We want a robot that drives itself between packing stations, stops, and moves small cartons (45 to 85 mm across) between the station and its own deck. So it's a battery base with a six-axis arm and a gripper, safe to have among people. Call it 100 a year. The base, with its hand-held teaching panel hung on it, has to stay within 1200 x 700 mm, and the whole robot under 200 kg so our tail lifts can take it. The deck carries 100 kg and needs a clear area of 400 x 500 mm. The arm handles 5 kg, gripper included, on surfaces 400 to 600 mm high, 750 mm out from its own upright axis. The tool face must be ISO 9409-1-50-4-M6, because customers will swap grippers.

Floors are indoor concrete with ramps up to 5 %. It should do 1 m/s and, fully loaded on the level, stop within a second. It mustn't tip with the arm stretched out sideways and nothing on the deck. It runs on 48 V for five hours, then docks by itself and is full again in two. I want the battery out without lifting the deck off. No cables on the outside of the arm, please; they snag on shelving. It needs a stop button on each side, and it must see a person ahead of it.

We're a small machine builder: welding, sheet metal and ordinary CNC work. Our mill can't take a welded frame of this size, and two fitters put each robot together with normal hand tools.

**Design reasoning**

**What tips it, and where the arm stands**

The hard case is the arm stretched level to one side. The payload gives 5 x 9.81 x 0.918 m = 45 N m about the shoulder. I estimate the arm's own links at another 69, so about 114 N m try to tip the base and load the second joint.

In the middle of the base the arm would break up the deck, and 850 mm of reach would end about 350 mm beyond the bumper. On a step at the front, 386 mm ahead of the axle, the same reach goes about 740 mm beyond it. The deck stays whole behind the step: 456 mm long and about 600 wide, up to the black housing with the arm's controller. The shoulder then lies 526 mm above the floor, level with the stations.

Two driven wheels on one cross line let the robot turn on the spot, with four castors for support. If all six were rigid, the foot of a 5 % ramp would leave the drive wheels 0.05 x 343 x 385 / 728 = 9 mm in the air. Springing the castors cures that, but at 20 N/mm each the base would pitch about its axle by 114 / 10600 = 0.011 rad as the arm stretches forward, or 14 mm at the hand. So the castors are rigid and the wheels are sprung, with 15 mm of travel up and 13.5 down.

Each drive hangs on a swing arm, pivoted 250 mm ahead of the axle and only 60 mm above the floor. A newton of braking therefore shifts just 60/250 = 0.24 N of wheel load. Spring and drive weight press each wheel down with about 410 N. At a friction of 0.6 a wheel brakes with at least 246 / (1 + 0.6 x 0.24) = 215 N, and two of them slow 279 kg at 1.5 m/s2. The castors keep about 880 N, at least 201 mm from the middle: 177 N m against 114. More spring would brake harder and tip sooner.

The wheels are 180 mm. A 1.27 N m servo through 20:1 gives 23 N m; climbing the ramp loaded takes 279 x 9.81 x 0.07 x 0.09 / 2 = 8.6 a wheel, with 2 % of the weight for rolling.

**A flat seat on a frame that can't be machined**

The chassis is laser-cut S235 on an 8 mm floor plate, with box posts, welded and powder coated. All laser-cut edges are broken before coating, since powder runs thin on a sharp one. Weight low down helps here, so I don't pay for aluminium. The deck is 6 mm aluminium on two steel rails. Half the load midway between two posts, 253 mm apart, bends a 30 x 15 rail to 500 x 253 / 4 / 1125 = 28 MPa. A 400 mm strip of the deck that carries it all midway between the rails sees 1000 x 330 / 4 / 2400 = 34 MPa.

The arm needs a flat seat and the mill can't take the frame. So the pedestal's top is a loose 15 mm plate, faced by itself to 14.5 and bolted to four levelling elements with spherical seats, which take up the weld's distortion. A ground and blackened steel pad lies in a hole of the step's cover, so the arm's foot doesn't stand on that 6 mm sheet.

**Joints in two sizes**

Joints 1 to 3 share one module and joints 4 to 6 a smaller one. Large modules in the wrist would weigh about 3.3 kg more each and add some 80 N m at the shoulder, far beyond what it can carry. The large motor's 1.8 N m through a 100:1 strain wave set gives about 120 N m after losses, against 114. The worst wrist load is 5 kg at 170 mm plus a module, about 10 N m, against 14.

Each module has a crossed roller bearing, a frameless motor and a hollow shaft. The circular spline is centred by its seat alone; a diamond pin only clocks it, since two round dowels and a seat would fight. The output flange sits on its pilot in the same way; with two round dowels I'd expect about a tenth of a batch of the large ones to bind. Both rotor bearings are pressed onto the bare shaft by their inner rings, and the flanges then slide over the outer rings and are bonded, so the force that presses them on doesn't cross their balls.

A sprung pin stops a toothed star for the brake. The star slips at 1.4 N m, so an emergency stop loads a large joint with 140 N m, or up to about 210 with the reducer's losses while the arm falls; the motor's peak is 200. Ten M4 screws on a 97 mm circle hold 10 x 5000 x 0.15 x 0.0485 = 364 N m. They stand in keyholes: the fitter twists a link home under loose screws and tightens them with an open spanner 4 mm thick through a 7 mm gap. A sliding ring and a rubber band then close the gap.

Two 48 V wires and two CAN wires run through every joint. In the wrist they fill 5.4 mm of a 5.6 mm bore when laid in a row, which is tight. Running three phases and encoder leads per motor from the base would never fit, so each joint has its own drive board.

At 300 of each size a year the housings are sand cast in A356 and bored on our mill. The caps are moulded in ABS. Flanges and link ends are turned from 6061, and the link tubes are bonded and pinned to these ends and to a cast elbow.

**The hand**

The tool flange has the standard screw circle, and the gripper screws to it. A 22 mm gear motor turns an M6 lead screw through 17:75 teeth. The screw locks itself, so a power cut doesn't drop the carton. Its bronze nut rocks three fingers. I estimate 450 N at the nut; two pads on opposite sides of a carton then get at least 450 / 2 x 19.3 / 56 = 77 N each. At a friction of 0.5 they hold 77 N, against 44 N for a 4.5 kg carton. The 6 mm fingers pass through 7.3 mm slots in the gripper's cover: it can shift 0.2 mm on its screws, so slots of 6.3 mm, with 0.15 a side, would let them rub.

**Supply, covers and assembly**

Five hours from 48 V and 40 Ah allows 384 W on average. Lead-acid of that energy would weigh some 30 kg more than the 23 kg lithium iron phosphate pack and break the mass limit. The battery slides out sideways through a hatch once its leads are off and one stop bar is unscrewed.

The shell is one 2 mm steel strip, rolled and welded. The rear housing is rotationally moulded, and the pendant is routed from acetal, which needs no mould at 100 a year.

The stop buttons, bumper, scanner and pendant feed a two-channel safety controller. The scanner's slot in the nose lets it see about 80 degrees to each side.

The order is chassis, drives, wired tray, shell, battery, deck, then the arm from the foot outward, and last the gripper. Keyed plugs part the deck, arm and gripper, so each comes off whole. Only the service socket's lead in the arm's foot must be taken off the vehicle computer first.

**Check against the brief**

- Size: met. 1049 mm from the bumper to the pendant's power button, 619 mm over the bumper's ends.
- Mass: met, 174 kg.
- Deck: met. 456 x 600 mm is clear, against 400 x 500; the sheet's 34 MPa and the rails' 28 compare with yield points of about 160 and 235.
- Reach: met for a carton in the front row. At 600 mm, with the pads 60 mm above the surface, the upper arm's end rises 168 mm and the reach is 372 + 376 + 102.5 = 850 mm. The fourth joint's cap then passes only 37 mm above the surface, so it can't reach over other cartons that far out. The reach is longer at 400. Over its own deck it is 404 + 376 + 102.5 = 882 mm, against 386 + 278 = 664 to the far edge; whether the wrist clears the step and the black housing has to be worked out.
- 5 kg: to be tested. Held still at full stretch it leaves only about 5 % in hand at the shoulder, by estimate, and about 3 % with the hand slantwise, 784 + 170 = 954 mm out. The links' share must be summed from their weights before release, and the motor made stronger if the total passes 120 N m. Fast moves use the peak, but only up to the 177 N m that tips the base.
- Cartons: met for size; the pads clear squares from 38 to 97 mm. Grip force to be tested.
- Tool face: met for screw circle and the recess's diameter; missed for the outside, which is 73 mm across instead of 63, and for the pin. The standard has an open 6 mm hole where ours holds a pressed pin, which must move into the gripper. The bay for the gripper's motor interrupts the recess over 77 degrees, and the threads are only 6.5 mm deep, so other grippers must be checked against all four. The flange must become longer, with a 63 mm outside, a whole recess and deeper threads, and the gripper deeper, since its motor now stands 5.5 mm into the flange. Both add load at the wrist and shoulder, which has to be worked out.
- Speed: met, 1.25 m/s.
- Stopping: 0.67 s from 1 m/s at a friction of 0.6, plus the safety loop's delay. To be tested.
- Ramps: met, 9 mm needed of 13.5. Each wheel needs 279 x 9.81 x 0.07 / 2 = 96 N of grip and has 181 with its spring let out that far.
- Tipping: met when still. The controller keeps the arm's accelerations within the remaining 63 N m. An emergency stop with 300 N m could still tip it, so the brake's star slips at 140 N m at the joint: above the 114 that only hold the arm still, and below 177. Without the reducer's losses that leaves 26 to stop a falling arm, so the controller lowers it at no more than 15 degrees a second (0.26 rad/s) when stretched. If the power fails, the joint first falls freely by up to 60 / 100 = 0.6 degrees (0.0105 rad), until the pin meets one of the star's six teeth. With at most 13 kg m2 about the shoulder, by estimate, the arm then has 13 x 0.26 x 0.26 / 2 + 114 x 0.0105 = 1.64 J and stops within another 1.64 / 26 = 0.063 rad. In all that is about 67 mm at the hand, besides the pin's own delay. The losses come on top of the 140 while the arm falls. If they are as large as when the motor drives, they make it 140 x 180 / 120 = 210 N m: the arm stops sooner, but the base may lift for a moment, by about 1.64 / 63 = 0.03 rad at most. The slip's scatter, those losses, the pin's delay, the arm's drop and the base's lift have to be tested.
- Five hours, docking by itself, and 1.5 h of charging at 27 A before the current tapers: all to be tested.
- Safe among people: missed at the rear and alongside, as the weak spot says. Elsewhere to be tested; the arm's force in a collision has to be measured.
- Battery access, hidden wires, side stops, view ahead and our mill: met.
- Normal hand tools: met. The larger rotor bearing sits 0.01 mm tight on 25 mm, so its 2 mm thick inner ring presses on the shaft with 206000 x 0.01 / 25 x 2 / 12.5 = 13 N/mm2. Over 550 mm2 and at a friction of 0.15 it goes on with 13 x 550 x 0.15 = 1070 N; even twice that is easy for a bench vice and a sleeve.

Known weak spot:

- Nothing watches for people at the rear, where it backs into its dock, or alongside, where it turns and the arm swings. A second safety scanner must cover the rear; its place near the pendant has to be worked out, and so do the sensors for the sides.

The model that follows has neither the rear scanner, nor the side sensors, nor the longer tool flange yet. Please don't have robots built from it until all three are settled and the brake's slip is tested.

design.py (build123d, millimetres) builds the pieces and their assembly, and ends with product, the parts list, where each made piece names the folder of its shop programs. Its other words: bodies: what moves as one, the first standing still; joins: how the copies of a body hold; joints: a tree, each at 0 in the pose drawn; stops: copies that meet at the end of a range; loops: pins that close a linkage; couples: gears, screws, belts and cables; rolls: how it runs on the floor; springs: their two ends; cables: drawn only; order: each copy with the way it comes from, and how far; show: about six seconds of the product at work; along: threaded on before the wire is fixed; carries: the load of its use; yearly: how many are made in a year; spec: the ratings, loads, sizes and flows of such a product; drives: what moves each axis; tools: tool points with their payload. Part 1 of 5:

FILE: design.py
"""Mobile picking robot: a two-wheel base with a six-axis collaborative arm and a three-finger gripper.

The front (the step with the arm) points to -x, and the drive axle lies over the origin.
"""
import math
from collections import defaultdict
from functools import cache
from types import SimpleNamespace as Sizes
from typing import NamedTuple

from build123d import *


# ================================================================ sizes: fasteners and fits
# The reducers' cap screws are class 12.9. All screws in metal, on the base and in the arm, take medium threadlocker.
PITCH = {2: 0.4, 2.5: 0.45, 3: 0.5, 4: 0.7, 5: 0.8, 6: 1, 8: 1.25, 12: 1.75, 16: 1.5}
TAP_DRILL = {2: 1.6, 2.5: 2.05, 3: 2.5, 4: 3.3, 5: 4.2, 6: 5, 8: 6.8, 12: 10.2, 16: 14.5}
CLEAR = {2: 2.4, 3: 3.4, 4: 4.5, 5: 5.5, 6: 6.6, 8: 9, 12: 13}
CAP_HEAD = {2: 3.8, 2.5: 4.5, 3: 5.5, 4: 7, 5: 8.5, 6: 10, 8: 13}
BUTTON_HEAD = {3: (5.7, 1.65), 4: (7.6, 2.2), 5: (9.5, 2.75), 6: (10.5, 3.3)}
HEXAGON = {3: (5.5, 2, 2.4), 4: (7, 2.8, 3.2), 6: (10, 4, 5.2), 12: (18, 7.5, 10.8)}  # across flats, head, nut
KEY = {2: 1.5, 2.5: 2, 3: 2.5, 4: 3, 5: 4, 6: 5, 8: 6}
WASHER = {5: (10, 5.3, 1), 6: (12, 6.4, 1.6)}  # ISO 7089
SPRING_WASHER = (14, 6.4, 1.5)  # DIN 6796 M6, as it is drawn flat
SUNK_HEAD = 2.24  # ISO 10642, times the thread
SLIP, BOND, PRESS = 0.04, 0.06, 0.05  # on the diameter, taken at the shaft
K5, H7 = 0.01, 0.024  # a ball bearing's seats: the inner ring is pressed on, the outer ring bonded in
LEAD, EDGE = 0.5, 0.3  # lead-in chamfer, broken edge
DOWEL_PRESS, DOWEL_SLIP = -0.02, 0.02  # a dowel's two reamed holes
DIAMOND = Sizes(under=0.01, land=0.2, flank=30)  # a diamond pin's head: off its diameter, each land's width times the diameter, and the flanks' angle
CLOSE = 0.024  # on the diameter: play where a fit centres a reducer or an encoder
SLEEVE_D = 6  # hole for a rubber cable sleeve

# ================================================================ sizes: outside of the base
NOSE_R, REAR_X, HALF_W = 492.5, 480.5, 303.5  # the nose is an arc about the middle of the axle
FRONT_R, REAR_R = 100, 90
ROLL_FLAT = 3  # between the two rolled arcs of a front corner
SKIRT_Z, DECK_Z, STEP_Z, STEP_X = 32, 286, 406, -178
WALL_T, TOP_T, TOP_EDGE_R, SEAM = 2, 6, 4, 0.5
HATCH = Sizes(x0=-157, x1=350, top=179, gap=1, hook=(125, 158), hook_d=4)
CATCH = Sizes(long=40, wide=20, t=8, magnet=(12, 3), reach=11, z=70, ledge=(16, 8))
STOP = Sizes(x=-278, z=362, rim_d=71, rim_t=2, rim_gap=0.4, cup_d=63, hole_d=63.6, wall=2.5, deep=22, hole=22.3, knob_d=44)
STOP_BRACKET = Sizes(t=2, r=2, span=70, foot=16, wide=56)
LIGHT = Sizes(z=196, high=11, proud=3, end=-343, lead_d=SLEEVE_D, lead_angle=180)
BUMPER = Sizes(z=57, high=15, proud=6, end=-341, lead_d=SLEEVE_D, lead_angle=172)
SCAN_SLOT = Sizes(z0=108, z1=140, half_angle=20)
HOOD = Sizes(x0=278, x1=466, half=283, top=487, front_r=22, rear_r=75, edge_r=20, foot_r=6, wall=4, panel=26, dip=1.5, flange=26)
HOOD_VENT = Sizes(long=70, wide=6, pitch=14, rows=5, y=-130, z=410)  # in the front wall
HOOD_SCREWS = [(x, s * y) for x, row in ((HOOD.x0 + 16, (75, 215)), (HOOD.x1 - 16, (50, 140))) for y in row for s in (1, -1)]
ANTENNA = Sizes(x=327, z=304, d=10, off=9, long=150, hole=6.5)
HOLDER = Sizes(half=176, z0=176, z1=468, t=4, r=6, lead_z=215, lead_d=12)
HANGER = Sizes(at=((85, 445), (-85, 445), (0, 300)), base=(18, 1), neck=(9, 3.4), head=(15, 3.6), drop=14)  # the low one takes pushes from the side
BEZEL = Sizes(wide=272, high=128, t=18, r=48, edge_r=5, z=99, row=-27, window=(66, 34), window_y=52, window_r=4.5, eye_d=16, screw=(122, -12))
CARRIER = Sizes(wide=262, high=52, t=10, rise=4)
CONTACT = Sizes(wide=60, high=28, t=6, r=4, pitch=36)
# A boss of each contact stands through the carrier, and the cable's lug is screwed straight onto it: no plastic lies in that joint.
TERMINAL = Sizes(d=14, long=12, screw=6, thread=11)
CABLE_LUG = Sizes(wide=12, t=2, hole=6.4, barrel=(7, 10), reach=22, lean=45)  # for 10 mm2
REAR_WINDOW = (176, 42)  # behind the bezel
PORT = Sizes(y=199, z=213, d=38, hole=22.3)
PENDANT = Sizes(z=369, wide=222, high=292, half_t=23.5, ear=(90, 146), ear_r=24, blend=12, edge=3, skin=3, side=12, end=10,
                window=(186, 254), screen=(194, 264, 17.5), recess=6, seat=4, land=2, corner=4, screw_x=105, screw_pitch=91, well=7.5, lug=4,
                near_ear=14, socket_x=40, socket_d=12, ports_x=(8, -18), port_d=8, dimple=14)
ROOF = Sizes(ridge=(66, 174), x0=34, knob=(20, 19, 16), reset=(-15, -16, 12), wall=4, deep=11.5, r=(5, 12))  # the far top guard; each switch's lean, place from the ridge, and stem
POWER = Sizes(d=16, collar=(22, 6), button=(18, 18), back=18, bay=(26, 46))  # on the face of the near top guard
KNOB_KEY = (2.5, 1.2)  # keeps the stop knob from turning
ENABLE = Sizes(z=12.5, d=16, wall=5, bay=(30, 36))  # three-position switch under the fingers, on the far side

# ================================================================ sizes: inside of the base, all
FLOOR = Sizes(z=34, t=8, inset=4, wheel_cut=(88, 235), arm_cut=(-68, 56, 166), castor_cut=124, camera_cut=50)
FLOOR_TOP = FLOOR.z + FLOOR.t
LUG = Sizes(long=30, wide=22, t=8, x=-250, rear_y=160, top_x=(-320, -200))
PEDESTAL = Sizes(x0=-468, x1=-262, half=132, plate=15, t=14.5, r=30, post=40, post_wall=3, posts_x=(-395, -290), posts_y=100, lead_d=60, seat=180, clamps=(98, 224), sink=(14, 8.5))
# The top is faced by itself and bolted on after welding. Under each screw a levelling element with a spherical seat takes up the height and tilt of its post.
POST_CAP = Sizes(side=50, t=12)
LEVELLER = Sizes(d=32, high=28, foot=13, spindle=(20, 3), washer=(30, 4))
PAD = Sizes(plate=8, t=7.5, play=1, service_y=24)  # bare steel between pedestal and foot, in a hole of the step's cover
GUSSET = Sizes(long=120, high=100, t=6, land=15)
RAIL = Sizes(x0=-175, x1=440, y=165, wide=30, t=15, post=30, post_wall=2, posts_x=(-158, 95, 320))
DECK_SCREWS_X = (-112, 232)
CASTOR = Sizes(at=((-343, 222), (385, 225)), high=100, wheel_d=75, wheel_w=25, trail=22, plate=76, plate_t=4, holes=60, head_d=50, head_h=12, axle_d=10)  # far out, so that the arm can't tip the base
BRIDGE = Sizes(t=6, r=6, span=128, wide=76)
WHEEL = Sizes(d=180, wide=50, y=265, rim_d=150, rim_t=7, web=10)
AXLE_Z = WHEEL.d / 2
# Long and low: a newton of traction or braking shifts only 60 / 250 = 0.24 N of the wheel's load. The wheel rises 15 mm and drops 13.5; the foot of a 5 % ramp takes 9.
SWING = Sizes(y=208, wide=36, hub_r=58, pivot=250, pivot_z=60, pivot_r=16, root_r=30, tail=107, tail_t=20, tail_rise=5, blend=9, spring=85, rod_hole=20, rise=3.55)
DROOP_STOP = Sizes(d=35, high=24)  # the arm lands on it beside the rod's hole, with the servo 3 mm off the floor plate
PIVOT = Sizes(d=16, bush_d=20, bush_long=14, collar_d=26, collar_t=2, play=0.3, lug_t=8, lug_r=17, head=(22, 4), groove=(12, 1.5), tip=3.5)
# Spring (4 N/mm x 61 mm x 335 / 250) and drive press each wheel down with 410 N. At a friction of 0.6 it brakes with 215 N: 1.5 m/s2 with 100 kg on the deck.
# The castors keep 880 N, 201 mm or more from the middle: 177 N m against the 114 of 5 kg at full side reach. The controller holds the arm's ramps inside that margin, and J1 to 110 N m.
SPRING = Sizes(wire=3.5, outer=36, coils=11, free=139, fitted=78, rod=12, rod_long=200, rod_z=22, cap_d=38, cap_t=5, sleeve_d=27)
GEARBOX = Sizes(d=80, long=56, flange_d=110, flange_t=8, bolts=96, nose_d=84, nose=43, out_d=64, out_z=(31, 49), out_bolts=50, pilot=31.5, core_d=40, split=-20, ratio=20)
SERVO = Sizes(side=60, long=135, flange=8, bolts=70, pilot=(50, 3), shaft=(14, 30), key=(5, 2), rotor=(30, 110))  # 60 frame
BATTERY = Sizes(x=208, y=35, size=(185, 470, 125), strap_y=90, play=1, posts=(70, 10), post_z=106, post=(18, 8), grip=(100, 20, 25))  # it slides out through the far hatch
BATTERY_PAD = (150, 2)  # foam 3 thick, as squeezed
BATTERY_STOP = Sizes(long=80, wide=20, t=12, screws=50)
STRAP = Sizes(t=2, r=2, foot=22, wide=30)
TRAY = Sizes(x0=-255, x1=72, half=140, z=155, t=5, r=10, pillar_d=16, pillars_x=(-190, 60), pillars_y=126)
TRAY_TOP = TRAY.z + TRAY.t
CAMERA = Sizes(side=40, high=46, lens=(30, 14), screws=26)
CAMERA_BRACKET = Sizes(t=2, r=2, span=84, rise=86, foot=20, wide=46)
SCANNER = Sizes(x=-443, side=80, high=62, head=(62, 36), screws=60)
FAN = Sizes(at=(345, 216), side=60, high=25, holes=50, bore=56)
DECK_LEAD = Sizes(at=(408, 210), d=36, flange=44, back=15, thread=26, plug=(14, 54))  # one keyed plug parts the deck and all in the black housing from the base
REEL_D = 120  # holds the pendant's 4 m lead
EAR = Sizes(t=3, reach=7)  # feet of the bought electrical units
# name: body size, places (x, y, z, turn), screw, rows of screws across
UNITS = {
    "Vehicle computer": ((160, 140, 60), [(-165, 0, FLOOR_TOP, 0)], 5, (-50, 50)),
    "Gyro": ((36, 36, 22), [(86, 0, FLOOR_TOP, 90)], 4, (0,)),
    "Isolator": ((56, 56, 62), [(160, -250, FLOOR_TOP, 0)], 5, (0,)),
    "Main fuse": ((56, 30, 36), [(268, -250, FLOOR_TOP, 0)], 5, (0,)),
    "Brake release": ((36, 36, 50), [(-135, -255, FLOOR_TOP, 0)], 4, (0,)),
    "Pendant reel": ((44, 60, HOLDER.lead_z + 4 - REEL_D / 2 - FLOOR_TOP), [(394, PENDANT.socket_x, FLOOR_TOP, 90)], 5, (0,)),
    "Wheel amplifier": ((86, 66, 36), [(-8, 80, TRAY_TOP, 0), (-8, -80, TRAY_TOP, 0)], 4, (0,)),
    "Converter 12 V": ((70, 50, 28), [(-8, 0, TRAY_TOP, 0)], 4, (0,)),
    "Contactor": ((46, 46, 58), [(-120, -100, TRAY_TOP, 0), (-120, -35, TRAY_TOP, 0)], 4, (0,)),
    "Charge relay": ((42, 40, 48), [(-120, 35, TRAY_TOP, 0)], 4, (0,)),
    "Distribution block": ((56, 40, 36), [(-120, 100, TRAY_TOP, 0)], 4, (0,)),
    "Converter 24 V": ((100, 56, 40), [(-220, -50, TRAY_TOP, 90)], 4, (0,)),
    "Safety controller": ((60, 60, 90), [(-220, 68, TRAY_TOP, 90)], 4, (0,)),
    "Arm controller": ((290, 124, 135), [(372, 0, DECK_Z, 90)], 5, (-45, 45)),
    "Radio": ((70, 50, 30), [(366, -212, DECK_Z, 0)], 4, (0,)),
}

# ================================================================ sizes: arm
ARM_X, SHOULDER_Z, UPPER_ARM, FOREARM, FOREARM_BACK = -386, 120, 408, 376, 121.5
POSE = (6, 27, -53, -90, 64, 0)
WRIST_CLOCK = 90  # J4 stands square to J3
RATIO, JOINT_RANGE = 100, 175
STEP_SLOT = Sizes(x=-380, y=150, long=56, wide=14)
LARGE = Sizes(name="Large", barrel=58.5, branch=57.5, room=54.5, out=78, side=62.5, top=73, rim=44, cap_r=58, cap_wall=2.5, blend=4.5,
              flange_r=54.5, ring=97, screw=4, screw_long=14, ring_tap=11.6, washer=(8, 0.8), keyhole=8.5, twist=9, gap=7, root_r=38.5, band=6.5, tighten=4,
              hub_r=16, rib=3, sector=(19, 43.5), corner=3.5, pocket=(5, 12), slot=10,
              bearing=(20, 85, 16), race_d=62, out_count=8, out_bolts=50, out_screw=(8, 20), cup_bolts=30, cup_screw=(8, 12), dowel=(5, 12), dowels=(50, 32),
              cup_d=62, cup_boss=(40, 3), bulkhead=22, spline=(85, 10), bolts=75, ties=16, tie=(4, 50),
              stator=(94, 57, 20), coil=(83, 60, 5), rotor=(56, 32), ball=(25, 37, 7), ball_split=29, collar_d=28, seal=(32, 4), boss_d=44,
              shaft_end=24, tube=(16, 1.5), tube_ball=(15, 21, 4), ring_hub=21, deck=31, flange_bolts=101, pillar_r=49.5, star_r=24, star_hub=16, board_r=53.5, board_hole=18, spread=1.5,
              wire=2.6, loop=14, phase=(1.9, 5.08), phase_r=39, slip=1.4, torque=(120, 200), speed=150, size=25, motor="94 x 20, 48 V, 1.8 N m, 12 A", grams=(320, 300, 190, 60, 155, 620, 190))
SMALL = Sizes(name="Small", barrel=38.5, branch=37.5, room=35, out=61.5, side=41, top=57, rim=31, cap_r=37.2, cap_wall=2.2, blend=3,
              flange_r=35, ring=60, screw=3, screw_long=10, ring_tap=6.2, washer=(6, 0.5), keyhole=6.8, twist=12, gap=6, root_r=21.5, band=6, tighten=1.3,
              hub_r=9, rib=2, sector=(11.5, 26), corner=2.2, pocket=(3, 9), slot=8,
              bearing=(11, 55, 14), race_d=35, out_count=6, out_bolts=26, out_screw=(4, 16), cup_bolts=17, cup_screw=(4, 8), dowel=(3, 10), dowels=(26, 18.5),
              cup_d=35, cup_boss=(23, 2.5), bulkhead=17.5, spline=(50, 6), bolts=44, ties=8, tie=(3, 40),
              stator=(52, 31, 13), coil=(48, 33, 4), rotor=(30, 20), ball=(15, 24, 5), ball_split=18, collar_d=17.5, seal=(21, 3), boss_d=29,
              shaft_end=14, tube=(8, 1.2), tube_ball=(7, 11, 3), ring_hub=13, deck=23, flange_bolts=61, pillar_r=29, star_r=14, star_hub=10, board_r=33, board_hole=9, spread=1,
              wire=1.5, loop=8.8, phase=(1.2, 3.5), phase_r=20, slip=0.4, torque=(14, 35), speed=180, size=14, motor="52 x 13, 48 V, 0.2 N m, 3 A", grams=(135, 75, 40, 20, 30, 135, 40))
# A brake stop loads a large joint with 100 x its slip torque, 140 N m, or up to about 210 with the reducer's losses, and the motor's peak loads it with 200. At a friction of 0.15 the screws alone hold 450 at the output flange (15 kN each), 450 at the circular spline (5 kN),
# 340 at the cup (25 kN) and 360 at a coupling (5 kN). Two dowels at the cup bear 250 N m or more besides. The small joint's 40 N m are held in the same way.
RIM_SLANT = 15
COUPLING = Sizes(screws=10, first=18, flange=5, play=0.12, index=7, index_screw=2.5, index_long=5, index_slot=(2.6, 3), neck=2, ring_play=0.3, ring_lap=1.5)
RACE_STEP, FRONT_T, REAR_T, REAR_RECESS = 2.5, 8, 7, 2
TIE_SINK, FLANGE_DOWEL = 5, 4  # the tie screws' heads lie in the bearing, out of the spanner's way; how far a dowel stands in the output flange
REAR_FLOAT = 0.3  # behind the rear bearing, which is bonded where the shaft puts it
TUBE_FLOAT = 0.5  # between the wire tube's shoulder and its bearing, which so takes no thrust from the output flange's screws
ON_DECK = Sizes(boss=4, star=4.5, star_t=4, pin=6.6, motor_ring=9, output_ring=12, ring_t=2, set_screw=15.4, tube=17.2, board=18)  # heights over the rear flange
REAR_ANGLES = Sizes(screws=35, pillars=60, solenoid=100, reader=215, phases=268)
STAR = Sizes(points=6, tooth=3.5, ring=0.5)  # light, since the pin stops it dead while the rotor slips on
SHAFT_FLAT = 0.6
SOLENOID = Sizes(long=16, wide=12, high=11, pin_d=4, head_d=7, stroke=3.5)
FITTING = Sizes(clear=2, ear_x=11, ear_y=9.5, ear_t=1.5, ear_d=6)  # solenoid and encoder reader stand on the same feet
BOARD_T, BOARD_NOTCH, PILLAR_STUD = 1.6, (10, 5), 6
# At 12 A the large bridge loses 2.5 W. It goes through filled vias, a gap pad and this block into the rear flange and the housing: 25 K/W a transistor, 20 K over the flange.
HEAT_BLOCK = Sizes(at=(-2, -30.5), long=38, wide=10, pad=2, screws=24)  # the pad is 2.5 thick, as squeezed
CAP_BOSS, CAP_SINK, CAP_GAP, CAP_BEVEL = 5.4, 2.4, 0.3, 5
CAP_LIP = Sizes(proud=0.8, high=7)  # along the slanted rim
# On the small board. Every terminal with pins through the board stands outside the encoder rings.
PLUGS = dict(tube_power=(-19, 2), wrist_power=(-18, 17), tube_can=(-1, 10.5), side_power=(21, -4.5), side_can=(21, 5), phases=(-1.5, -27), brake=(-8, 23), reader=(-23, -11))
CAN_WIRE = 1.1
# The row of four wires comes to J3, J5 and J6 the other way round. A half twist in three steps puts red on +48 V and blue on CAN high there too.
TWIST = Sizes(upper_arm=40, window=9, under_board=4)
FOOT = Sizes(d=172, t=20, edge=4, bore=84, bolts=148, sink=(14, 8.5), dowel=6, socket_z=32, socket=(22, 34), clock=162)  # clock: the socket lies between two coupling screws
ARM_PLUG = Sizes(flange=(28, 2), spigot=(20, 8), d=24, top=20, under=24)  # in the foot
UPPER_TUBE, FORE_TUBE = (85, 79), (73, 67)
LINK_PIN = Sizes(d=4, long=6, inset=11, sunk=0.3)  # clocks each bonded end to its tube and backs up the bond
UPPER_END = Sizes(joint=LARGE, tube=UPPER_TUBE, collar=26, cone=38, blend=12, spigot=22, bore=60)
WRIST_END = Sizes(joint=SMALL, tube=FORE_TUBE, collar=22, cone=26, blend=14, spigot=20, bore=34)
ELBOW = Sizes(pivot=(63, 41), shoulder=72, spigot=22, wall=6.5, ring_bore=84, ring_t=15, sections=9)
TOOL_END = Sizes(r=36.5, t=6.5, recess=31.5, bolts=50, pin=(6, 10))  # ISO 9409-1-50-4-M6

# ================================================================ sizes: gripper
# Motor, driver and a solid column that keeps the spool from turning stand between the three fingers, round the lead screw.
HAND = Sizes(plate=5.5, long=20, pilot=2, recess=(13, 17.5), sink=(11, 3.5), window=(6.6, 10), wire_hole=10, motor=180, driver=60, column=300)  # the housing, and the angles of those three
GRIPPER = Sizes(d=63, play=0.12, long=29, base=3, gear_room=4, room_r=17, flat=7, corner=4, slot=6.3, notch_r=19, cover_t=1.5, cover_slot=7.3, screws_r=22.5, screws=(22, 98, 262, 338),
                pin=(3, 16), pin_entry=(2.5, 3), pivot_r=27, pivot_drop=6, lever=19.5, tilt=8,
                lobe_r=2.5, neck=3, hub_r=4, finger_t=6, finger=((29.5, 23.5, 3.6), (41, 41.5, 3.2)))  # radius, drop below the pivot, half width
LOBE_UNDER = 0.2  # off the diameter of a finger's laser-cut lobe, so that it runs free in the spool's groove
SPOOL = Sizes(d=20, core_d=9.6, cheek=2)
LEAD_SCREW = Sizes(d=6, relief=(4.6, 1.5), collar=(12, 1.5), journal=5, tip=4, flats=4, play=0.4)  # M6, greased: at 3.4 degrees of lead it locks itself
THRUST = (5, 12, 4)
BUSH = Sizes(base_d=8, tip_d=5.5, flange=(9.5, 0.75), long=3)
GEARS = Sizes(module=0.4, pinion=17, wheel=75, wide=3, backlash=0.04)
GEARMOTOR = Sizes(d=22, long=33, pilot=(10, 1.5), shaft=4, screws=17, play=0.5)
DRIVER = Sizes(r=16.4, thick=12, wide=22, corner=3, lip=1.5, play=0.2)
# 0.055 N m x 75 / 17 on the lead screw give 450 N at 4 mm/s. That presses three pads on a round thing with 55 N each, or two on a carton's opposite sides with 100 N:
# at a friction of 0.5 they hold about twice the 4.5 kg that the hand leaves of the payload. Wide open, the pads clear a square of 97 mm; shut, one of 38.
TIP = Sizes(lean=-8, tang=3.2, start=9, pad_d=11, end_d=9, pad_long=12)  # the pad is a barrel, and bears at any tilt
TOOL_PLUG = Sizes(y=-5.3, z=-3.5, size=(8, 5.5), deep=2.5, proud=6.5, wires=12, loop=15)  # in the driver's inner face

# ================================================================ sizes that follow
for j in (LARGE, SMALL):
    j.neck_r = j.branch - COUPLING.neck
    j.slider = (COUPLING.flange + COUPLING.ring_play, COUPLING.flange + j.gap + COUPLING.ring_lap)  # heights from the mating face
    j.neck_top = j.slider[1] + j.band
    j.hub = COUPLING.flange + j.gap - RACE_STEP
    j.end = -j.out + COUPLING.flange + j.gap
    j.cup_z = j.end + j.bearing[2]
    j.spline_z = j.cup_z + j.bulkhead
    j.front_z = j.spline_z + j.spline[1]
    j.front_top = -j.coil[2] + 1
    j.shoulder = j.deck - REAR_T
    j.rear_ball_z = j.deck + ON_DECK.boss - 1 - j.ball[2]
    j.shaft_bore = j.tube[0] + 1.5
    j.pilot_top = j.hub + 6
    j.shaft_top = j.deck + ON_DECK.motor_ring + ON_DECK.ring_t
    j.board_z = j.deck + ON_DECK.board
    j.cap_pillar = round(j.top - CAP_BOSS - j.board_z - BOARD_T)
    j.slot_floor = j.stator[0] / 2 + 2.5
    j.port = Location(Plane((j.side, 0, 0), x_dir=(0, 0, 1), z_dir=(1, 0, 0)))
    j.rim_plane = Plane((0, 0, j.rim)).rotated((0, -RIM_SLANT, 0))
NOSE_ANGLE = math.degrees(math.asin((HALF_W - FRONT_R) / math.hypot(NOSE_R - FRONT_R, ROLL_FLAT)) - math.atan2(ROLL_FLAT, NOSE_R - FRONT_R))
FRONT_X = -(NOSE_R - FRONT_R) * math.cos(math.radians(NOSE_ANGLE)) + ROLL_FLAT * math.sin(math.radians(NOSE_ANGLE))
DECK_UNDER, STEP_UNDER, INNER_W = DECK_Z - TOP_T, STEP_Z - TOP_T, HALF_W - WALL_T
ELBOW_FACE = FOREARM_BACK - LARGE.out
UPPER_TUBE_LONG = UPPER_ARM - 2 * (LARGE.side + UPPER_END.cone)
FORE_TUBE_LONG = FOREARM - SMALL.side - WRIST_END.cone - ELBOW.shoulder
TOOL_FACE = SMALL.out + TOOL_END.t
GRIPPER_TOP = -TOOL_FACE - HAND.plate
GRIPPER_LOW = GRIPPER_TOP - GRIPPER.long
BASE_TOP = GRIPPER_LOW + GRIPPER.gear_room + GRIPPER.base
COLLAR_TOP, BUSH_UNDER = BASE_TOP + THRUST[2] + LEAD_SCREW.collar[1], HAND.pilot - TOOL_FACE - BUSH.long  # the spool's two stops
GEAR_Z, GEAR_CENTRES = GRIPPER_LOW + (GRIPPER.gear_room - GEARS.wide) / 2, GEARS.module * (GEARS.pinion + GEARS.wheel) / 2
PIVOT_Z = GRIPPER_TOP - GRIPPER.pivot_drop
LOBE = (-GRIPPER.lever * math.cos(math.radians(GRIPPER.tilt)), GRIPPER.lever * math.sin(math.radians(GRIPPER.tilt)))
SPOOL.high = 2 * (GRIPPER.lobe_r + SPOOL.cheek) + 0.1
SPOOL_Z = PIVOT_Z + LOBE[1] - SPOOL.high / 2
GRIP_RANGE = [round(COLLAR_TOP - SPOOL_Z, 2), round(BUSH_UNDER - SPOOL_Z - SPOOL.high, 2)]  # wide open, shut
SCREW_LEAD = -PITCH[LEAD_SCREW.d] / 360  # the spool's lift for a degree of the screw
GRIP_SWING = [math.degrees(math.asin((LOBE[1] + lift) / GRIPPER.lever)) - GRIPPER.tilt for lift in GRIP_RANGE]
CLEVIS = SWING.wide + 2 * (PIVOT.collar_t + PIVOT.play)
PIN_GRIP = CLEVIS + 2 * PIVOT.lug_t + 0.3
PIVOT_AT = (-SWING.pivot, SWING.pivot_z - AXLE_Z)  # from the axle
TAIL_UNDER = AXLE_Z + SWING.tail_rise - SWING.tail_t / 2
SWING.droop = round(math.degrees(math.asin((TAIL_UNDER - FLOOR_TOP - DROOP_STOP.high) / (SWING.pivot + SWING.spring + DROOP_STOP.d / 2 - LEAD))), 2)
SLEEVE_LONG = round(SPRING.fitted - (SWING.pivot + SWING.spring + SPRING.sleeve_d / 2) * math.tan(math.radians(SWING.rise)) - 0.05, 1)
PEDESTAL_Z = STEP_Z - PAD.t - PEDESTAL.t
POST_CAP_Z = PEDESTAL_Z - LEVELLER.high - POST_CAP.t


# ================================================================ sketches and features that the pieces share
LOW, HIGH = (Align.CENTER, Align.CENTER, Align.MIN), (Align.CENTER, Align.CENTER, Align.MAX)
UP, DOWN = (0, 0, 1), (0, 0, -1)


class Holes(NamedTuple):
    """A pattern of like holes, entered from the side that `up` points to. A tapped hole's depth is that of its thread."""
    at: list
    d: float
    depth: float
    kind: str = "drill"  # drill, ream or tap
    up: tuple = UP
    blind: bool = False
    sink: float = 0
    counterbore: tuple = ()
    pitch: float = 0

    @property
    def lead(self):
        return self.pitch or PITCH[self.d]

    @property
    def core(self):
        if self.kind == "ream":
            return math.floor(2 * self.d - 0.2) / 2 if self.d > 13 else round(self.d - 0.2, 1)
        return self.d if self.kind == "drill" else self.d - self.pitch if self.pitch else TAP_DRILL[self.d]

    @property
    def drilled(self):
        return self.depth + self.blind * (2 * self.lead if self.kind == "tap" else self.kind == "ream")


def drill(*patterns):
    """Cuts hole patterns into the part that is being built."""
    for h in patterns:
        with Locations(*[Plane(p, z_dir=h.up) for p in h.at]):
            if h.counterbore:
                CounterBoreHole(h.d / 2, h.counterbore[0] / 2, h.counterbore[1], h.depth)
            elif h.sink:
                CounterSinkHole(h.d / 2, h.sink / 2, h.depth, 90)
            else:
                Hole(h.d / 2, h.depth)
            if h.drilled > h.depth:
                Hole(h.core / 2, h.drilled)


def polar(r, angle):
    return r * math.cos(math.radians(angle)), r * math.sin(math.radians(angle))


def bolt_circle(count, d, z=0, first=0):
    return [(*polar(d / 2, first + 360 * k / count), z) for k in range(count)]


def corners(dx, dy, z=0, x=0, y=0):
    return [(x + a * dx / 2, y + b * dy / 2, z) for a in (-1, 1) for b in (-1, 1)]


def point(frame, *p):
    return tuple(round(v, 4) for v in (frame * Pos(*p)).position)


def way(frame, *v):
    return tuple(round(a, 6) for a in (frame * Pos(*(v or UP))).position - frame.position)


class Round(float):
    """A radius at a corner, where a plain number would be a chamfer."""


def chamfered(points):
    """The corners of an outline; a corner's third number is its chamfer."""
    out = []
    for before, (r, z, *c), after in zip(points[-1:] + points[:-1], points, points[1:] + points[:1]):
        c = [size for size in c if not isinstance(size, Round)]
        for other in (before, after) if c else ():
            t = c[0] / math.dist((r, z), other[:2])
            out.append((r + (other[0] - r) * t, z + (other[1] - z) * t))
        out += [] if c else [(r, z)]
    return out


def section(points):
    """Half the section of a round piece, from its (radius, z) corners."""
    with BuildSketch(Plane.XZ) as half:
        Polygon(*chamfered(points), align=None)
        for r, z, *size in points:
            if size and isinstance(size[0], Round):
                fillet(half.vertices().sort_by_distance((r, z, 0))[0], size[0])
    return half.sketch


def sleeve(bore, d, z0, z1, outer=EDGE, inner=EDGE):
    """The corners of a plain ring."""
    o, i = [outer] * bool(outer), [inner] * bool(inner and bore)
    return [(bore / 2, z0, *i), (d / 2, z0, *o), (d / 2, z1, *o), (bore / 2, z1, *i)]


def turned(points, *holes):
    """A round piece with its holes."""
    with BuildPart() as piece:
        revolve(section(points), Axis.Z)
        drill(*holes)
    return piece.part


def plate(outline, t, *holes):
    """A flat piece on z = 0 with its holes."""
    with BuildPart() as piece:
        extrude(outline, t, dir=UP)
        drill(*holes)
    return piece.part


def rounded(long, wide, r, x=0, y=0):
    with BuildSketch() as shape:
        with Locations((x, y)):
            RectangleRounded(long, wide, r)
    return shape.sketch


def hat(s, rise, *holes):
    """A bent bridge along x that stands on z = 0: s.span and rise are inside sizes, s.foot (if any) turns out from each leg."""
    a, b, foot = s.span / 2, s.span / 2 + s.t, getattr(s, "foot", 0)
    inner = [(a, rise, s.r), (a, 0, (s.r + s.t) * bool(foot))]
    outer = [(b + foot, 0, 0), (b + foot, s.t, 0), (b, s.t, s.r)] if foot else [(b, 0, 0)]
    half = inner + outer + [(b, rise + s.t, s.r + s.t)]
    with BuildPart() as piece:
        with BuildSketch(Plane.XZ) as profile:
            Polygon(*[(x, z) for x, z, _ in half], *[(-x, z) for x, z, _ in half[::-1]], align=None)
            for x, z, r in half:
                if r:
                    fillet([v for v in profile.vertices() if math.dist((abs(v.X), v.Y), (x, z)) < 1e-6], r)
        extrude(amount=s.wide / 2, both=True)
        drill(*holes)
    return piece.part


def plan(inset=0, x0=-1000, x1=1000):
    """The base seen from above, drawn in by inset, between x0 and x1."""
    nose = polar(NOSE_R - inset, 180 - NOSE_ANGLE)
    turn = Vector(nose) + Vector(polar(ROLL_FLAT, 90 - NOSE_ANGLE))
    side, rear = HALF_W - inset, REAR_X - inset
    with BuildSketch() as shape:
        with BuildLine():
            RadiusArc((inset - NOSE_R, 0), nose, NOSE_R - inset)
            Line(nose, turn)
            RadiusArc(turn, (FRONT_X, side), FRONT_R - inset)
            Line((FRONT_X, side), (REAR_X - REAR_R, side))
            RadiusArc((REAR_X - REAR_R, side), (rear, HALF_W - REAR_R), REAR_R - inset)
            Line((rear, HALF_W - REAR_R), (rear, 0))
            mirror(about=Plane.XZ)
        make_face()
        with Locations(((x0 + x1) / 2, 0)):
            Rectangle(x1 - x0, 4 * HALF_W, mode=Mode.INTERSECT)
    return shape.sketch


# ================================================================ chassis
CASTORS = [(x, s * y) for x, y in CASTOR.at for s in (1, -1)]
PILLARS = [(x, s * TRAY.pillars_y) for x in TRAY.pillars_x for s in (1, -1)]
LUG_X, LUG_Y = REAR_X - WALL_T - LUG.wide / 2, INNER_W - LUG.wide / 2
SHELL_SCREWS = [(x, s * y) for s in (1, -1) for x, y in ((LUG.x, LUG_Y), (LUG_X, LUG.rear_y))]
STEP_SCREWS = [(x, s * LUG_Y, TOP_T) for s in (1, -1) for x in LUG.top_x]
STRAP.span, STRAP.rise = BATTERY.size[0] + 2 * BATTERY.play, BATTERY.size[2] + BATTERY_PAD[1]
BATTERY_STOPS_Y = [BATTERY.y + s * (BATTERY.size[1] + BATTERY_STOP.wide) / 2 for s in (-1, 1)]
STRAP_HOLE = STRAP.span / 2 + STRAP.t + STRAP.foot - 8
CAMERA_HOLE = CAMERA_BRACKET.span / 2 + CAMERA_BRACKET.t + CAMERA_BRACKET.foot - 7


def unit_screws(name):
    """Where a bought unit's screws stand, about its own origin."""
    size, _, _, rows = UNITS[name]
    return [(s * (size[0] / 2 + EAR.reach), y, EAR.t) for s in (1, -1) for y in rows]


def unit_holes(level, top, t):
    """The tapped holes for all units that stand at that level."""
    found = defaultdict(list)
    for name, (_, places, screw, _) in UNITS.items():
        for x, y, z, turn in places:
            found[screw] += [(*point(Pos(x, y) * Rot(0, 0, turn), *p)[:2], top) for p in unit_screws(name) if z == level]
    return [Holes(at, d, t, "tap") for d, at in found.items() if at]


def floor_outline():
    with BuildSketch() as shape:
        add(plan(FLOOR.inset))
        (x0, x1, y0), (half, y1) = FLOOR.arm_cut, FLOOR.wheel_cut
        for s in (1, -1):
            add(rounded(x1 - x0, 200, 8, (x0 + x1) / 2, s * (y0 + 100)), mode=Mode.SUBTRACT)
            add(rounded(2 * half, 200, 8, 0, s * (y1 + 100)), mode=Mode.SUBTRACT)
        with Locations(*CASTORS):
            Circle(FLOOR.castor_cut / 2, mode=Mode.SUBTRACT)
        Circle(FLOOR.camera_cut / 2, mode=Mode.SUBTRACT)
    return shape.sketch


def floor_holes():
    t = FLOOR.t
    return [Holes([(x, y, t) for x, y in SHELL_SCREWS + PILLARS], CLEAR[6], t),
            Holes(corners(SCANNER.screws, SCANNER.screws, t, SCANNER.x), CLEAR[5], t),
            Holes(corners(2 * STRAP_HOLE, 2 * BATTERY.strap_y, t, BATTERY.x, BATTERY.y), 6, t, "tap"),
            Holes([(BATTERY.x + x, y, t) for x, _, _ in battery_stop_holes()[0].at for y in BATTERY_STOPS_Y], 6, t, "tap"),
            Holes([(s * CAMERA_HOLE, 0, t) for s in (1, -1)], 4, t, "tap"),
            Holes([(SWING.spring, s * SWING.y, t) for s in (1, -1)], CLEAR[SPRING.rod], t),
            *unit_holes(FLOOR_TOP, t, t)]


def make_floor():
    return plate(floor_outline(), FLOOR.t, *floor_holes())


def post(side, wall, long):
    with BuildPart() as tube:
        with BuildSketch():
            RectangleRounded(side, side, 2 * wall)
            RectangleRounded(side - 2 * wall, side - 2 * wall, wall, mode=Mode.SUBTRACT)
        extrude(amount=long)
        drill(post_vent(side, wall, long))
    return tube.part


def post_vent(side, wall, long):
    """Lets the air out of a post while it is welded shut."""
    return Holes([(side / 2, 0, long / 2)], 4, wall, up=(1, 0, 0))


PEDESTAL_POSTS = [(x, s * PEDESTAL.posts_y) for x in PEDESTAL.posts_x for s in (1, -1)]
PEDESTAL_POST = (PEDESTAL.post, PEDESTAL.post_wall, POST_CAP_Z - FLOOR_TOP)
DECK_POST = (RAIL.post, RAIL.post_wall, DECK_UNDER - RAIL.t - FLOOR_TOP)


def make_pedestal_post():
    return post(*PEDESTAL_POST)


def make_deck_post():
    return post(*DECK_POST)


def post_cap_holes():
    return [Holes([(0, 0, POST_CAP.t)], 8, POST_CAP.t, "tap")]


def make_post_cap():
    with BuildPart() as lid:
        Box(POST_CAP.side, POST_CAP.side, POST_CAP.t, align=LOW)
        drill(*post_cap_holes())
    return lid.part


def make_levelling_element():
    e, bore = LEVELLER, CLEAR[8] / 2
    r, (spindle, out), (top, t) = e.d / 2, e.spindle, e.washer
    return turned([(bore, 0), (r, 0, LEAD), (r, e.foot, LEAD), (spindle / 2, e.foot), (spindle / 2, e.foot + out), (r, e.foot + out, LEAD), (r, e.high - t, LEAD), (top / 2, e.high - t),
                   (top / 2, e.high, LEAD), (bore, e.high)])


def foot_bolts(z, x=ARM_X):
    return [(x + u, v, z) for u, v, _ in bolt_circle(4, FOOT.bolts, first=45)]


def foot_dowels(z, x=ARM_X):
    return [(x + u, v, z) for u, v, _ in bolt_circle(2, FOOT.bolts)]


def pedestal_top_outline():
    with BuildSketch() as shape:
        add(rounded(PEDESTAL.x1 - PEDESTAL.x0, 2 * PEDESTAL.half, PEDESTAL.r, (PEDESTAL.x0 + PEDESTAL.x1) / 2))
        with Locations((ARM_X, 0)):
            Circle(PEDESTAL.lead_d / 2, mode=Mode.SUBTRACT)
    return shape.sketch


def pedestal_top_holes():
    """The plain ones clamp it to the mill."""
    p = PEDESTAL
    return [Holes(corners(*p.clamps, p.plate, p.posts_x[0]), CLEAR[8], p.plate), Holes([(x, y, p.plate) for x, y in PEDESTAL_POSTS], CLEAR[8], p.plate, counterbore=p.sink),
            Holes(foot_bolts(p.t), 8, p.t, "tap"), Holes(foot_dowels(p.t), FOOT.dowel + DOWEL_PRESS, p.t, "ream")]


def make_pedestal_top():
    p = PEDESTAL
    with BuildPart() as top:
        extrude(pedestal_top_outline(), p.plate, dir=UP)
        with Locations(((p.x0 + p.x1) / 2, 0, p.t)):
            Box(p.x1 - p.x0, p.seat, p.plate - p.t, align=LOW, mode=Mode.SUBTRACT)
        drill(*pedestal_top_holes())
    return top.part


def foot_pad_holes():
    return [Holes(foot_bolts(PAD.t, 0), CLEAR[8], PAD.t), Holes(foot_dowels(PAD.t, 0), CLEAR[FOOT.dowel], PAD.t), Holes([(0, 0, PAD.t)], PORT.hole, PAD.t),
            Holes([(0, PAD.service_y, PAD.t)], SLEEVE_D, PAD.t)]


def make_foot_pad():
    return turned(sleeve(0, FOOT.d, 0, PAD.t, 0), *foot_pad_holes())


def make_arm_socket():
    (d, t), (spigot, long), under = ARM_PLUG.flange, ARM_PLUG.spigot, ARM_PLUG.under
    return turned([(0, -under), (10.5, -under), (10.5, -16), (11, -16), (11, 0), (d / 2, 0), (d / 2, t), (spigot / 2, t), (spigot / 2, t + long, LEAD), (0, t + long)])


def make_arm_plug():
    p, t, (spigot, long) = ARM_PLUG, ARM_PLUG.flange[1], ARM_PLUG.spigot
    return turned([(spigot / 2, t, LEAD), (p.d / 2, t), (p.d / 2, p.top, 2), (0, p.top), (0, t + long + 1), (spigot / 2, t + long + 1)])


def make_gusset():
    g = GUSSET
    with BuildPart() as gusset:
        with BuildSketch():
            Polygon((0, 0), (g.long, 0), (g.long, g.land), (g.land, g.high), (0, g.high), align=None)
        extrude(amount=g.t)
    return gusset.part


def deck_rail_holes():
    return [Holes([(x, 0, RAIL.t) for x in DECK_SCREWS_X], 6, RAIL.t, "tap")]


def make_deck_rail():
    with BuildPart() as rail:
        with Locations(((RAIL.x0 + RAIL.x1) / 2, 0)):
            Box(RAIL.x1 - RAIL.x0, RAIL.wide, RAIL.t, align=LOW)
        drill(*deck_rail_holes())
    return rail.part


BRIDGE_RISE = CASTOR.high - FLOOR_TOP


def castor_bridge_holes():
    return [Holes(corners(CASTOR.holes, CASTOR.holes, BRIDGE_RISE + BRIDGE.t), 6, BRIDGE.t, "tap")]


def make_castor_bridge():
    return hat(BRIDGE, BRIDGE_RISE, *castor_bridge_holes())


def pivot_lug_outline():
    with BuildSketch() as shape:
        Circle(PIVOT.lug_r)
        Rectangle(2 * PIVOT.lug_r, SWING.pivot_z - FLOOR_TOP, align=(Align.CENTER, Align.MAX))
    return shape.sketch


def pivot_lug_holes():
    return [Holes([(0, 0, PIVOT.lug_t)], PIVOT.d + 0.2, PIVOT.lug_t, "ream")]


def make_pivot_lug():
    return plate(pivot_lug_outline(), PIVOT.lug_t, *pivot_lug_holes())


# ================================================================ wheel drives and castors
def swing_arm_outline():
    s = SWING
    toward, flare = math.degrees(math.atan2(PIVOT_AT[1], PIVOT_AT[0])), math.degrees(math.acos((s.root_r - s.pivot_r) / math.hypot(*PIVOT_AT)))
    with BuildSketch() as shape:
        Circle(s.hub_r)
        with Locations(PIVOT_AT):
            Circle(s.pivot_r)
        Polygon(*[Vector(at) + Vector(polar(r, toward + k * flare)) for at, r, k in (((0, 0), s.root_r, -1), (PIVOT_AT, s.pivot_r, -1), (PIVOT_AT, s.pivot_r, 1), ((0, 0), s.root_r, 1))], align=None)
        with Locations((0, s.tail_rise)):
            Rectangle(s.tail, s.tail_t, align=(Align.MIN, Align.CENTER))
        fillet([v for v in shape.vertices() if abs(math.hypot(v.X, v.Y) - s.hub_r) < 1e-4], s.blend)
    return shape.sketch


def swing_arm_holes():
    w = SWING.wide
    return [Holes([(*PIVOT_AT, w)], PIVOT.bush_d, w, "ream"), Holes(bolt_circle(6, GEARBOX.bolts, w, 30), 6, w, "tap"),
            Holes([(SWING.spring, SWING.tail_rise + SWING.tail_t / 2, w / 2)], SWING.rod_hole, SWING.tail_t, up=(0, 1, 0))]


def make_swing_arm():
    with BuildPart() as arm:
        extrude(swing_arm_outline(), SWING.wide, dir=UP)
        Hole(GEARBOX.d / 2)
        chamfer([e for e in arm.edges().filter_by(GeomType.CIRCLE) if abs(e.radius - GEARBOX.d / 2) < 1e-6], LEAD)
        drill(*swing_arm_holes())
    return arm.part


def pivot_pin_profile():
    r, (head_d, head_t), (groove_d, groove) = (PIVOT.d - SLIP) / 2, PIVOT.head, PIVOT.groove
    tip = -PIN_GRIP - groove - PIVOT.tip
    return [(0, tip), (r, tip, 1), (r, -PIN_GRIP - groove), (groove_d / 2, -PIN_GRIP - groove), (groove_d / 2, -PIN_GRIP), (r, -PIN_GRIP), (r, 0),
            (head_d / 2, 0, EDGE), (head_d / 2, head_t, LEAD), (0, head_t)]


def make_pivot_pin():
    return turned(pivot_pin_profile())


def make_pivot_bush():
    p = PIVOT
    return turned([(p.d / 2, -p.bush_long), ((p.bush_d + PRESS) / 2, -p.bush_long, LEAD), ((p.bush_d + PRESS) / 2, 0), (p.collar_d / 2, 0), (p.collar_d / 2, p.collar_t), (p.d / 2, p.collar_t, LEAD)])

def make_drive_spring():
    return turned(sleeve(SPRING.outer - 2 * SPRING.wire, SPRING.outer, 0, SPRING.fitted, 0, 0))


DROOP_STOP_TAP = Holes([(0, 0, DROOP_STOP.high)], SPRING.rod, DROOP_STOP.high, "tap")


def droop_stop_profile():
    return sleeve(0, DROOP_STOP.d, 0, DROOP_STOP.high, LEAD)


def make_droop_stop():
    """It also anchors the spring's rod, which a nut under the floor locks."""
    return turned(droop_stop_profile(), DROOP_STOP_TAP)


def spring_cap_profile():
    """Its sleeve guides the spring and is the swing arm's upper stop."""
    s, r = SPRING, CLEAR[SPRING.rod] / 2
    return [(r, -SLEEVE_LONG), (s.sleeve_d / 2, -SLEEVE_LONG, LEAD), (s.sleeve_d / 2, 0), (s.cap_d / 2, 0, EDGE), (s.cap_d / 2, s.cap_t, LEAD), (r, s.cap_t)]


def make_spring_cap():
    return turned(spring_cap_profile())


WHEEL_Z = WHEEL.y - WHEEL.wide / 2 - SWING.y - SWING.wide / 2  # the wheel's inner face, from the gearbox's flange


def wheel_hub_profile():
    r, inner, web = (WHEEL.rim_d - 2 * BOND) / 2, WHEEL.rim_d / 2 - WHEEL.rim_t, GEARBOX.out_z[1]
    z0, z1 = WHEEL_Z, WHEEL_Z + WHEEL.wide
    return [(GEARBOX.pilot / 2, web, LEAD), (inner, web), (inner, z0, LEAD), (r, z0, 1), (r, z1, 1), (inner, z1, LEAD), (inner, web + WHEEL.web), (GEARBOX.pilot / 2, web + WHEEL.web)]


def wheel_hub_holes():
    return [Holes(bolt_circle(6, GEARBOX.out_bolts, GEARBOX.out_z[1] + WHEEL.web), CLEAR[6], WHEEL.web)]


def make_wheel_hub():
    return turned(wheel_hub_profile(), *wheel_hub_holes())


def make_tyre():
    z0, z1 = WHEEL_Z, WHEEL_Z + WHEEL.wide
    return turned(sleeve(WHEEL.rim_d, WHEEL.d, z0, z1, 3, LEAD))


GEARBOX_TAPS = Holes(bolt_circle(4, SERVO.bolts, -GEARBOX.long, 45), 5, 12, "tap", DOWN)
GEARBOX_OUTPUT_TAPS = Holes(bolt_circle(6, GEARBOX.out_bolts, GEARBOX.out_z[1]), 6, 13, "tap")


def make_gearbox_case():
    g, pilot = GEARBOX, SERVO.pilot
    r = (g.d - SLIP) / 2
    return turned([(pilot[0] / 2, -g.long), (r, -g.long, 1), (r, 0), (g.flange_d / 2, 0), (g.flange_d / 2, g.flange_t, 1), (g.nose_d / 2, g.flange_t), (g.nose_d / 2, g.nose, 1),
                   (g.out_d / 2, g.nose), (g.out_d / 2, g.out_z[0]), (g.core_d / 2, g.out_z[0]), (g.core_d / 2, pilot[1] + 1 - g.long), (pilot[0] / 2, pilot[1] + 1 - g.long)],
                  Holes(bolt_circle(6, g.bolts, g.flange_t, 30), CLEAR[6], g.flange_t), GEARBOX_TAPS)


def make_gearbox_output():
    g = GEARBOX
    (z0, z1), r, pilot = g.out_z, g.core_d / 2 - 0.05, (g.pilot - SLIP) / 2
    return turned([(0, g.split), (r, g.split), (r, z0 + 0.1), (g.out_d / 2 - 0.05, z0 + 0.1), (g.out_d / 2 - 0.05, z1), (pilot, z1), (pilot, z1 + 4, LEAD), (0, z1 + 4)], GEARBOX_OUTPUT_TAPS)


def make_gearbox_input():
    with BuildPart() as pinion:
        revolve(section(sleeve(SERVO.shaft[0], GEARBOX.core_d - 0.1, SERVO.pilot[1] + 2 - GEARBOX.long, GEARBOX.split - 0.2)), Axis.Z)
        Box(SERVO.shaft[0] / 2 + SERVO.key[1] + 0.3, SERVO.key[0], GEARBOX.long, align=(Align.MIN, Align.CENTER, Align.MAX), mode=Mode.SUBTRACT)
    return pinion.part


def make_servo_case():
    s = SERVO
    with BuildPart() as case:
        with BuildSketch():
            Rectangle(s.side, s.side)
            Circle(GEARBOX.d / 2, mode=Mode.INTERSECT)
        extrude(amount=-s.long)
        with BuildSketch(Plane.XY.offset(-s.flange)):
            with PolarLocations(s.bolts / 2 + 4, 4, 45):
                SlotOverall(20, 12)
        extrude(amount=-s.long, mode=Mode.SUBTRACT)
        Cylinder((s.pilot[0] - SLIP) / 2, s.pilot[1], align=LOW)
        with Locations((0, 0, -s.flange)):
            Cylinder(s.rotor[0] / 2, s.rotor[1], align=HIGH, mode=Mode.SUBTRACT)
        Hole(s.shaft[0] / 2 + 0.05, s.flange)
        drill(Holes(bolt_circle(4, s.bolts, 0, 45), CLEAR[5], s.flange))
    return case.part


def make_servo_rotor():
    s = SERVO
    r, z = s.rotor[0] / 2 - 0.1, -s.flange - 0.1
    with BuildPart() as rotor:
        revolve(section([(0, z - s.rotor[1] + 0.2), (r, z - s.rotor[1] + 0.2), (r, z), (s.shaft[0] / 2, z), (s.shaft[0] / 2, s.shaft[1], LEAD), (0, s.shaft[1])]), Axis.Z)
        with Locations((0, 0, s.shaft[1] - 2)):  # DIN 6885 key
            Box(s.shaft[0] / 2 + s.key[1], s.key[0], 20, align=(Align.MIN, Align.CENTER, Align.MAX))
    return rotor.part


def make_castor_plate():
    c = CASTOR
    with BuildPart() as top:
        extrude(rounded(c.plate, c.plate, 6), c.plate_t, dir=DOWN)
        Cylinder(c.head_d / 4, c.plate_t + c.head_h / 2, align=HIGH)
        with Locations((0, 0, -c.plate_t - c.head_h / 2)):
            Cylinder(c.head_d / 2 - 5, 3, align=HIGH)
        drill(Holes(corners(c.holes, c.holes), CLEAR[6], c.plate_t))
    return top.part


def make_castor_fork():
    c = CASTOR
    crown, axle, inside = -c.plate_t - c.head_h - 2, c.wheel_d / 2 - c.high, c.wheel_w / 2 + 0.3
    with BuildPart() as fork:
        with BuildSketch(Plane.XZ):
            Polygon((-17, crown), (c.trail - 9, axle - 8), (c.trail + 9, axle - 8), (c.trail + 12, axle + 20), (17, crown), align=None)
        extrude(amount=inside + 3, both=True)
        with Locations((0, 0, crown)):
            Box(4 * c.wheel_d, 2 * inside, c.high, align=HIGH, mode=Mode.SUBTRACT)
            Cylinder(c.head_d / 2, c.head_h + 1.9, align=LOW)
        with Locations((c.trail, 0, axle)):
            Cylinder(c.axle_d / 2, 2 * inside + 2, rotation=(90, 0, 0))
        Cylinder(c.head_d / 4 + 0.05, c.plate_t + c.head_h / 2, align=HIGH, mode=Mode.SUBTRACT)
        with Locations((0, 0, -c.plate_t - c.head_h / 2 + 0.1)):
            Cylinder(c.head_d / 2 - 4.9, 3.2, align=HIGH, mode=Mode.SUBTRACT)
    return fork.part


def make_castor_wheel():
    return turned(sleeve(CASTOR.axle_d + 0.1, CASTOR.wheel_d, -CASTOR.wheel_w / 2, CASTOR.wheel_w / 2, 3, 0))


# ================================================================ electrical units and their carriers
def unit(name):
    """A cased unit on two feet."""
    (long, wide, high), _, screw, _ = UNITS[name]
    with BuildPart() as case:
        extrude(rounded(long, wide, 3), high, dir=UP)
        extrude(rounded(long + 4 * EAR.reach, wide - 8, 3), EAR.t, dir=UP)
        drill(Holes(unit_screws(name), CLEAR[screw], EAR.t))
        if name in ("Vehicle computer", "Wheel amplifier", "Converter 24 V"):  # cooling fins
            with Locations((0, 0, high)), GridLocations(1, 8, 1, int(wide / 8) - 2):
                Box(long - 44, 4, 6, align=HIGH, mode=Mode.SUBTRACT)
        if name in ("Isolator", "Brake release"):  # its knob faces the hatch
            with Locations((0, -wide / 2, high / 2)):
                Cylinder(wide / 2 - 8, 6, rotation=(90, 0, 0), align=LOW)
                Box(10, 16, wide - 16, align=(Align.CENTER, Align.MAX, Align.CENTER))
        if name == "Pendant reel":
            with Locations((0, 0, high)):
                Cylinder(REEL_D / 2, long, rotation=(0, 90, 0))
    return case.part


def make_battery():
    """Its posts are on the end toward the isolator, its grip on the other."""
    b, (long, wide, high) = BATTERY, BATTERY.size
    with BuildPart() as pack:
        Box(long, wide, high, align=LOW)
        fillet(pack.edges(), 4)
        with Locations(*[(x, -wide / 2, b.post_z) for x in b.posts]):
            Cylinder(b.post[0] / 2, b.post[1], rotation=(90, 0, 0), align=LOW)
        with Locations((0, wide / 2, b.post_z - b.grip[2])):
            Box(*b.grip, align=(Align.CENTER, Align.MAX, Align.MIN), mode=Mode.SUBTRACT)
    return pack.part


def make_battery_pad():
    return plate(rounded(BATTERY_PAD[0], STRAP.wide, 1), BATTERY_PAD[1])


def battery_stop_holes():
    s = BATTERY_STOP
    return [Holes([(k * s.screws / 2, 0, s.t) for k in (1, -1)], CLEAR[6], s.t)]


def make_battery_stop():
    s = BATTERY_STOP
    with BuildPart() as stop:
        Box(s.long, s.wide, s.t, align=LOW)
        drill(*battery_stop_holes())
    return stop.part


def battery_strap_holes():
    return [Holes([(s * STRAP_HOLE, 0, STRAP.t) for s in (1, -1)], CLEAR[6], STRAP.t)]


def make_battery_strap():
    return hat(STRAP, STRAP.rise, *battery_strap_holes())


def tray_holes():
    return [Holes([(x, y, TRAY.t) for x, y in PILLARS], CLEAR[6], TRAY.t), *unit_holes(TRAY_TOP, TRAY.t, TRAY.t)]


def tray_outline():
    return rounded(TRAY.x1 - TRAY.x0, 2 * TRAY.half, TRAY.r, (TRAY.x0 + TRAY.x1) / 2)


def make_tray():
    return plate(tray_outline(), TRAY.t, *tray_holes())


PILLAR_LONG = TRAY.z - FLOOR_TOP


def tray_pillar_holes():
    return [Holes([(0, 0, z)], 6, 15, "tap", up, blind=True) for z, up in ((PILLAR_LONG, UP), (0, DOWN))]


def make_tray_pillar():
    return turned(sleeve(0, TRAY.pillar_d, 0, PILLAR_LONG, 0), *tray_pillar_holes())


def camera_bracket_holes():
    b = CAMERA_BRACKET
    return [Holes([(s * CAMERA_HOLE, 0, b.t) for s in (1, -1)] + [(s * CAMERA.screws / 2, 0, b.rise + b.t) for s in (1, -1)], CLEAR[4], b.t)]


def make_camera_bracket():
    return hat(CAMERA_BRACKET, CAMERA_BRACKET.rise, *camera_bracket_holes())


CAMERA_TAPS = Holes([(s * CAMERA.screws / 2, 0, 0) for s in (1, -1)], 4, 8, "tap")
SCANNER_TAPS = Holes(corners(SCANNER.screws, SCANNER.screws), 5, 10, "tap", DOWN)


def make_floor_camera():
    with BuildPart() as camera:
        extrude(rounded(CAMERA.side, CAMERA.side, 3), CAMERA.high, dir=DOWN)
        Cylinder(CAMERA.lens[0] / 2, CAMERA.high + CAMERA.lens[1], align=HIGH)
        drill(CAMERA_TAPS)
    return camera.part


def make_laser_scanner():
    s = SCANNER
    with BuildPart() as scanner:
        extrude(rounded(s.side, s.side, 8), s.high, dir=UP)
        with Locations((0, 0, s.high)):
            Cone(s.head[0] / 2 - 4, s.head[0] / 2, s.head[1], align=LOW)
        drill(SCANNER_TAPS)
    return scanner.part


def make_fan():
    f = FAN
    with BuildPart() as fan:
        extrude(rounded(f.side, f.side, 4), f.high, dir=UP)
        Hole(f.bore / 2)
        Cylinder(f.bore / 4, f.high - 2, align=LOW)
        with Locations((0, 0, f.high / 2)), PolarLocations(f.bore * 3 / 8, 7):
            Box(f.bore / 4 + 2, 1.5, 16, rotation=(35, 0, 0))
        drill(Holes(corners(f.holes, f.holes, f.high), CLEAR[4], f.high))
    return fan.part


# ================================================================ shell, deck and what is on them
REAR_PLANE = Plane((REAR_X, 0, 0), x_dir=(0, 1, 0), z_dir=(1, 0, 0))
CHARGE_Z = BEZEL.z + BEZEL.row
PENDANT_LEAD = (PENDANT.socket_x, HOLDER.lead_z)
BEZEL_SCREWS = [(s * BEZEL.screw[0], BEZEL.z + BEZEL.screw[1]) for s in (1, -1)]


def make_shell_wall():
    """One strip, rolled round the base and welded shut behind the bezel."""
    with BuildPart() as wall:
        with BuildSketch(Plane.XY.offset(SKIRT_Z)):
            add(plan())
            add(plan(WALL_T), mode=Mode.SUBTRACT)
        extrude(amount=STEP_UNDER - SKIRT_Z)
        with BuildSketch(Plane.XZ):
            with Locations((STEP_X, DECK_UNDER)):
                Rectangle(2 * REAR_X, STEP_Z, align=Align.MIN)
            with Locations((HATCH.x0, 0)):
                Rectangle(HATCH.x1 - HATCH.x0, HATCH.top, align=Align.MIN)
            with Locations((STOP.x, STOP.z)):
                Circle(STOP.hole_d / 2)
        extrude(amount=HALF_W + 1, both=True, mode=Mode.SUBTRACT)
        with BuildSketch(REAR_PLANE):
            add(rounded(*REAR_WINDOW, 4, 0, CHARGE_Z))
            with Locations(*BEZEL_SCREWS):
                Circle(CLEAR[6] / 2)
            with Locations((PORT.y, PORT.z)):
                Circle(PORT.hole / 2)
            with Locations(PENDANT_LEAD):
                Circle(HOLDER.lead_d / 2)
            with Locations((0, (SKIRT_Z + DECK_UNDER) / 2)):
                Rectangle(SEAM, DECK_UNDER)
        extrude(amount=-WALL_T, mode=Mode.SUBTRACT)
        with BuildSketch(Plane.XY.offset(SCAN_SLOT.z0)):
            Polygon((0, 0), polar(2 * NOSE_R, 180 - SCAN_SLOT.half_angle), polar(2 * NOSE_R, 180 + SCAN_SLOT.half_angle), align=None)
        extrude(amount=SCAN_SLOT.z1 - SCAN_SLOT.z0, mode=Mode.SUBTRACT)
        drill(*[Holes([(*polar(NOSE_R, s.lead_angle), s.z)], s.lead_d, 2 * WALL_T, up=(*polar(1, s.lead_angle), 0)) for s in (LIGHT, BUMPER)])
    return wall.part


RISER_HIGH = STEP_Z - DECK_Z + 10


def make_riser():
    with BuildPart() as riser:
        Box(2 * INNER_W, RISER_HIGH, WALL_T, align=LOW)
    return riser.part


def pendant_holder_outline():
    with BuildSketch() as shape:
        add(rounded(2 * HOLDER.half, HOLDER.z1 - HOLDER.z0, HOLDER.r, 0, (HOLDER.z0 + HOLDER.z1) / 2))
        with Locations(PENDANT_LEAD):
            Circle(HOLDER.lead_d / 2, mode=Mode.SUBTRACT)
    return shape.sketch


def pendant_holder_holes():
    return [Holes([(*p, HOLDER.t) for p in HANGER.at], 4, HOLDER.t, "tap")]


def make_pendant_holder():
    return plate(pendant_holder_outline(), HOLDER.t, *pendant_holder_holes())


def shell_lug_holes():
    return [Holes([(0, 0, LUG.t)], 6, LUG.t, "tap")]


def make_shell_lug():
    with BuildPart() as lug:
        Box(LUG.long, LUG.wide, LUG.t, align=LOW)
        drill(*shell_lug_holes())
    return lug.part


def hatch_catch_holes():
    return [Holes([(CATCH.reach, 0, CATCH.t)], CATCH.magnet[0] + 0.1, CATCH.magnet[1], blind=True)]


def make_hatch_catch():
    with BuildPart() as catch:
        Box(CATCH.long, CATCH.wide, CATCH.t, align=LOW)
        drill(*hatch_catch_holes())
    return catch.part
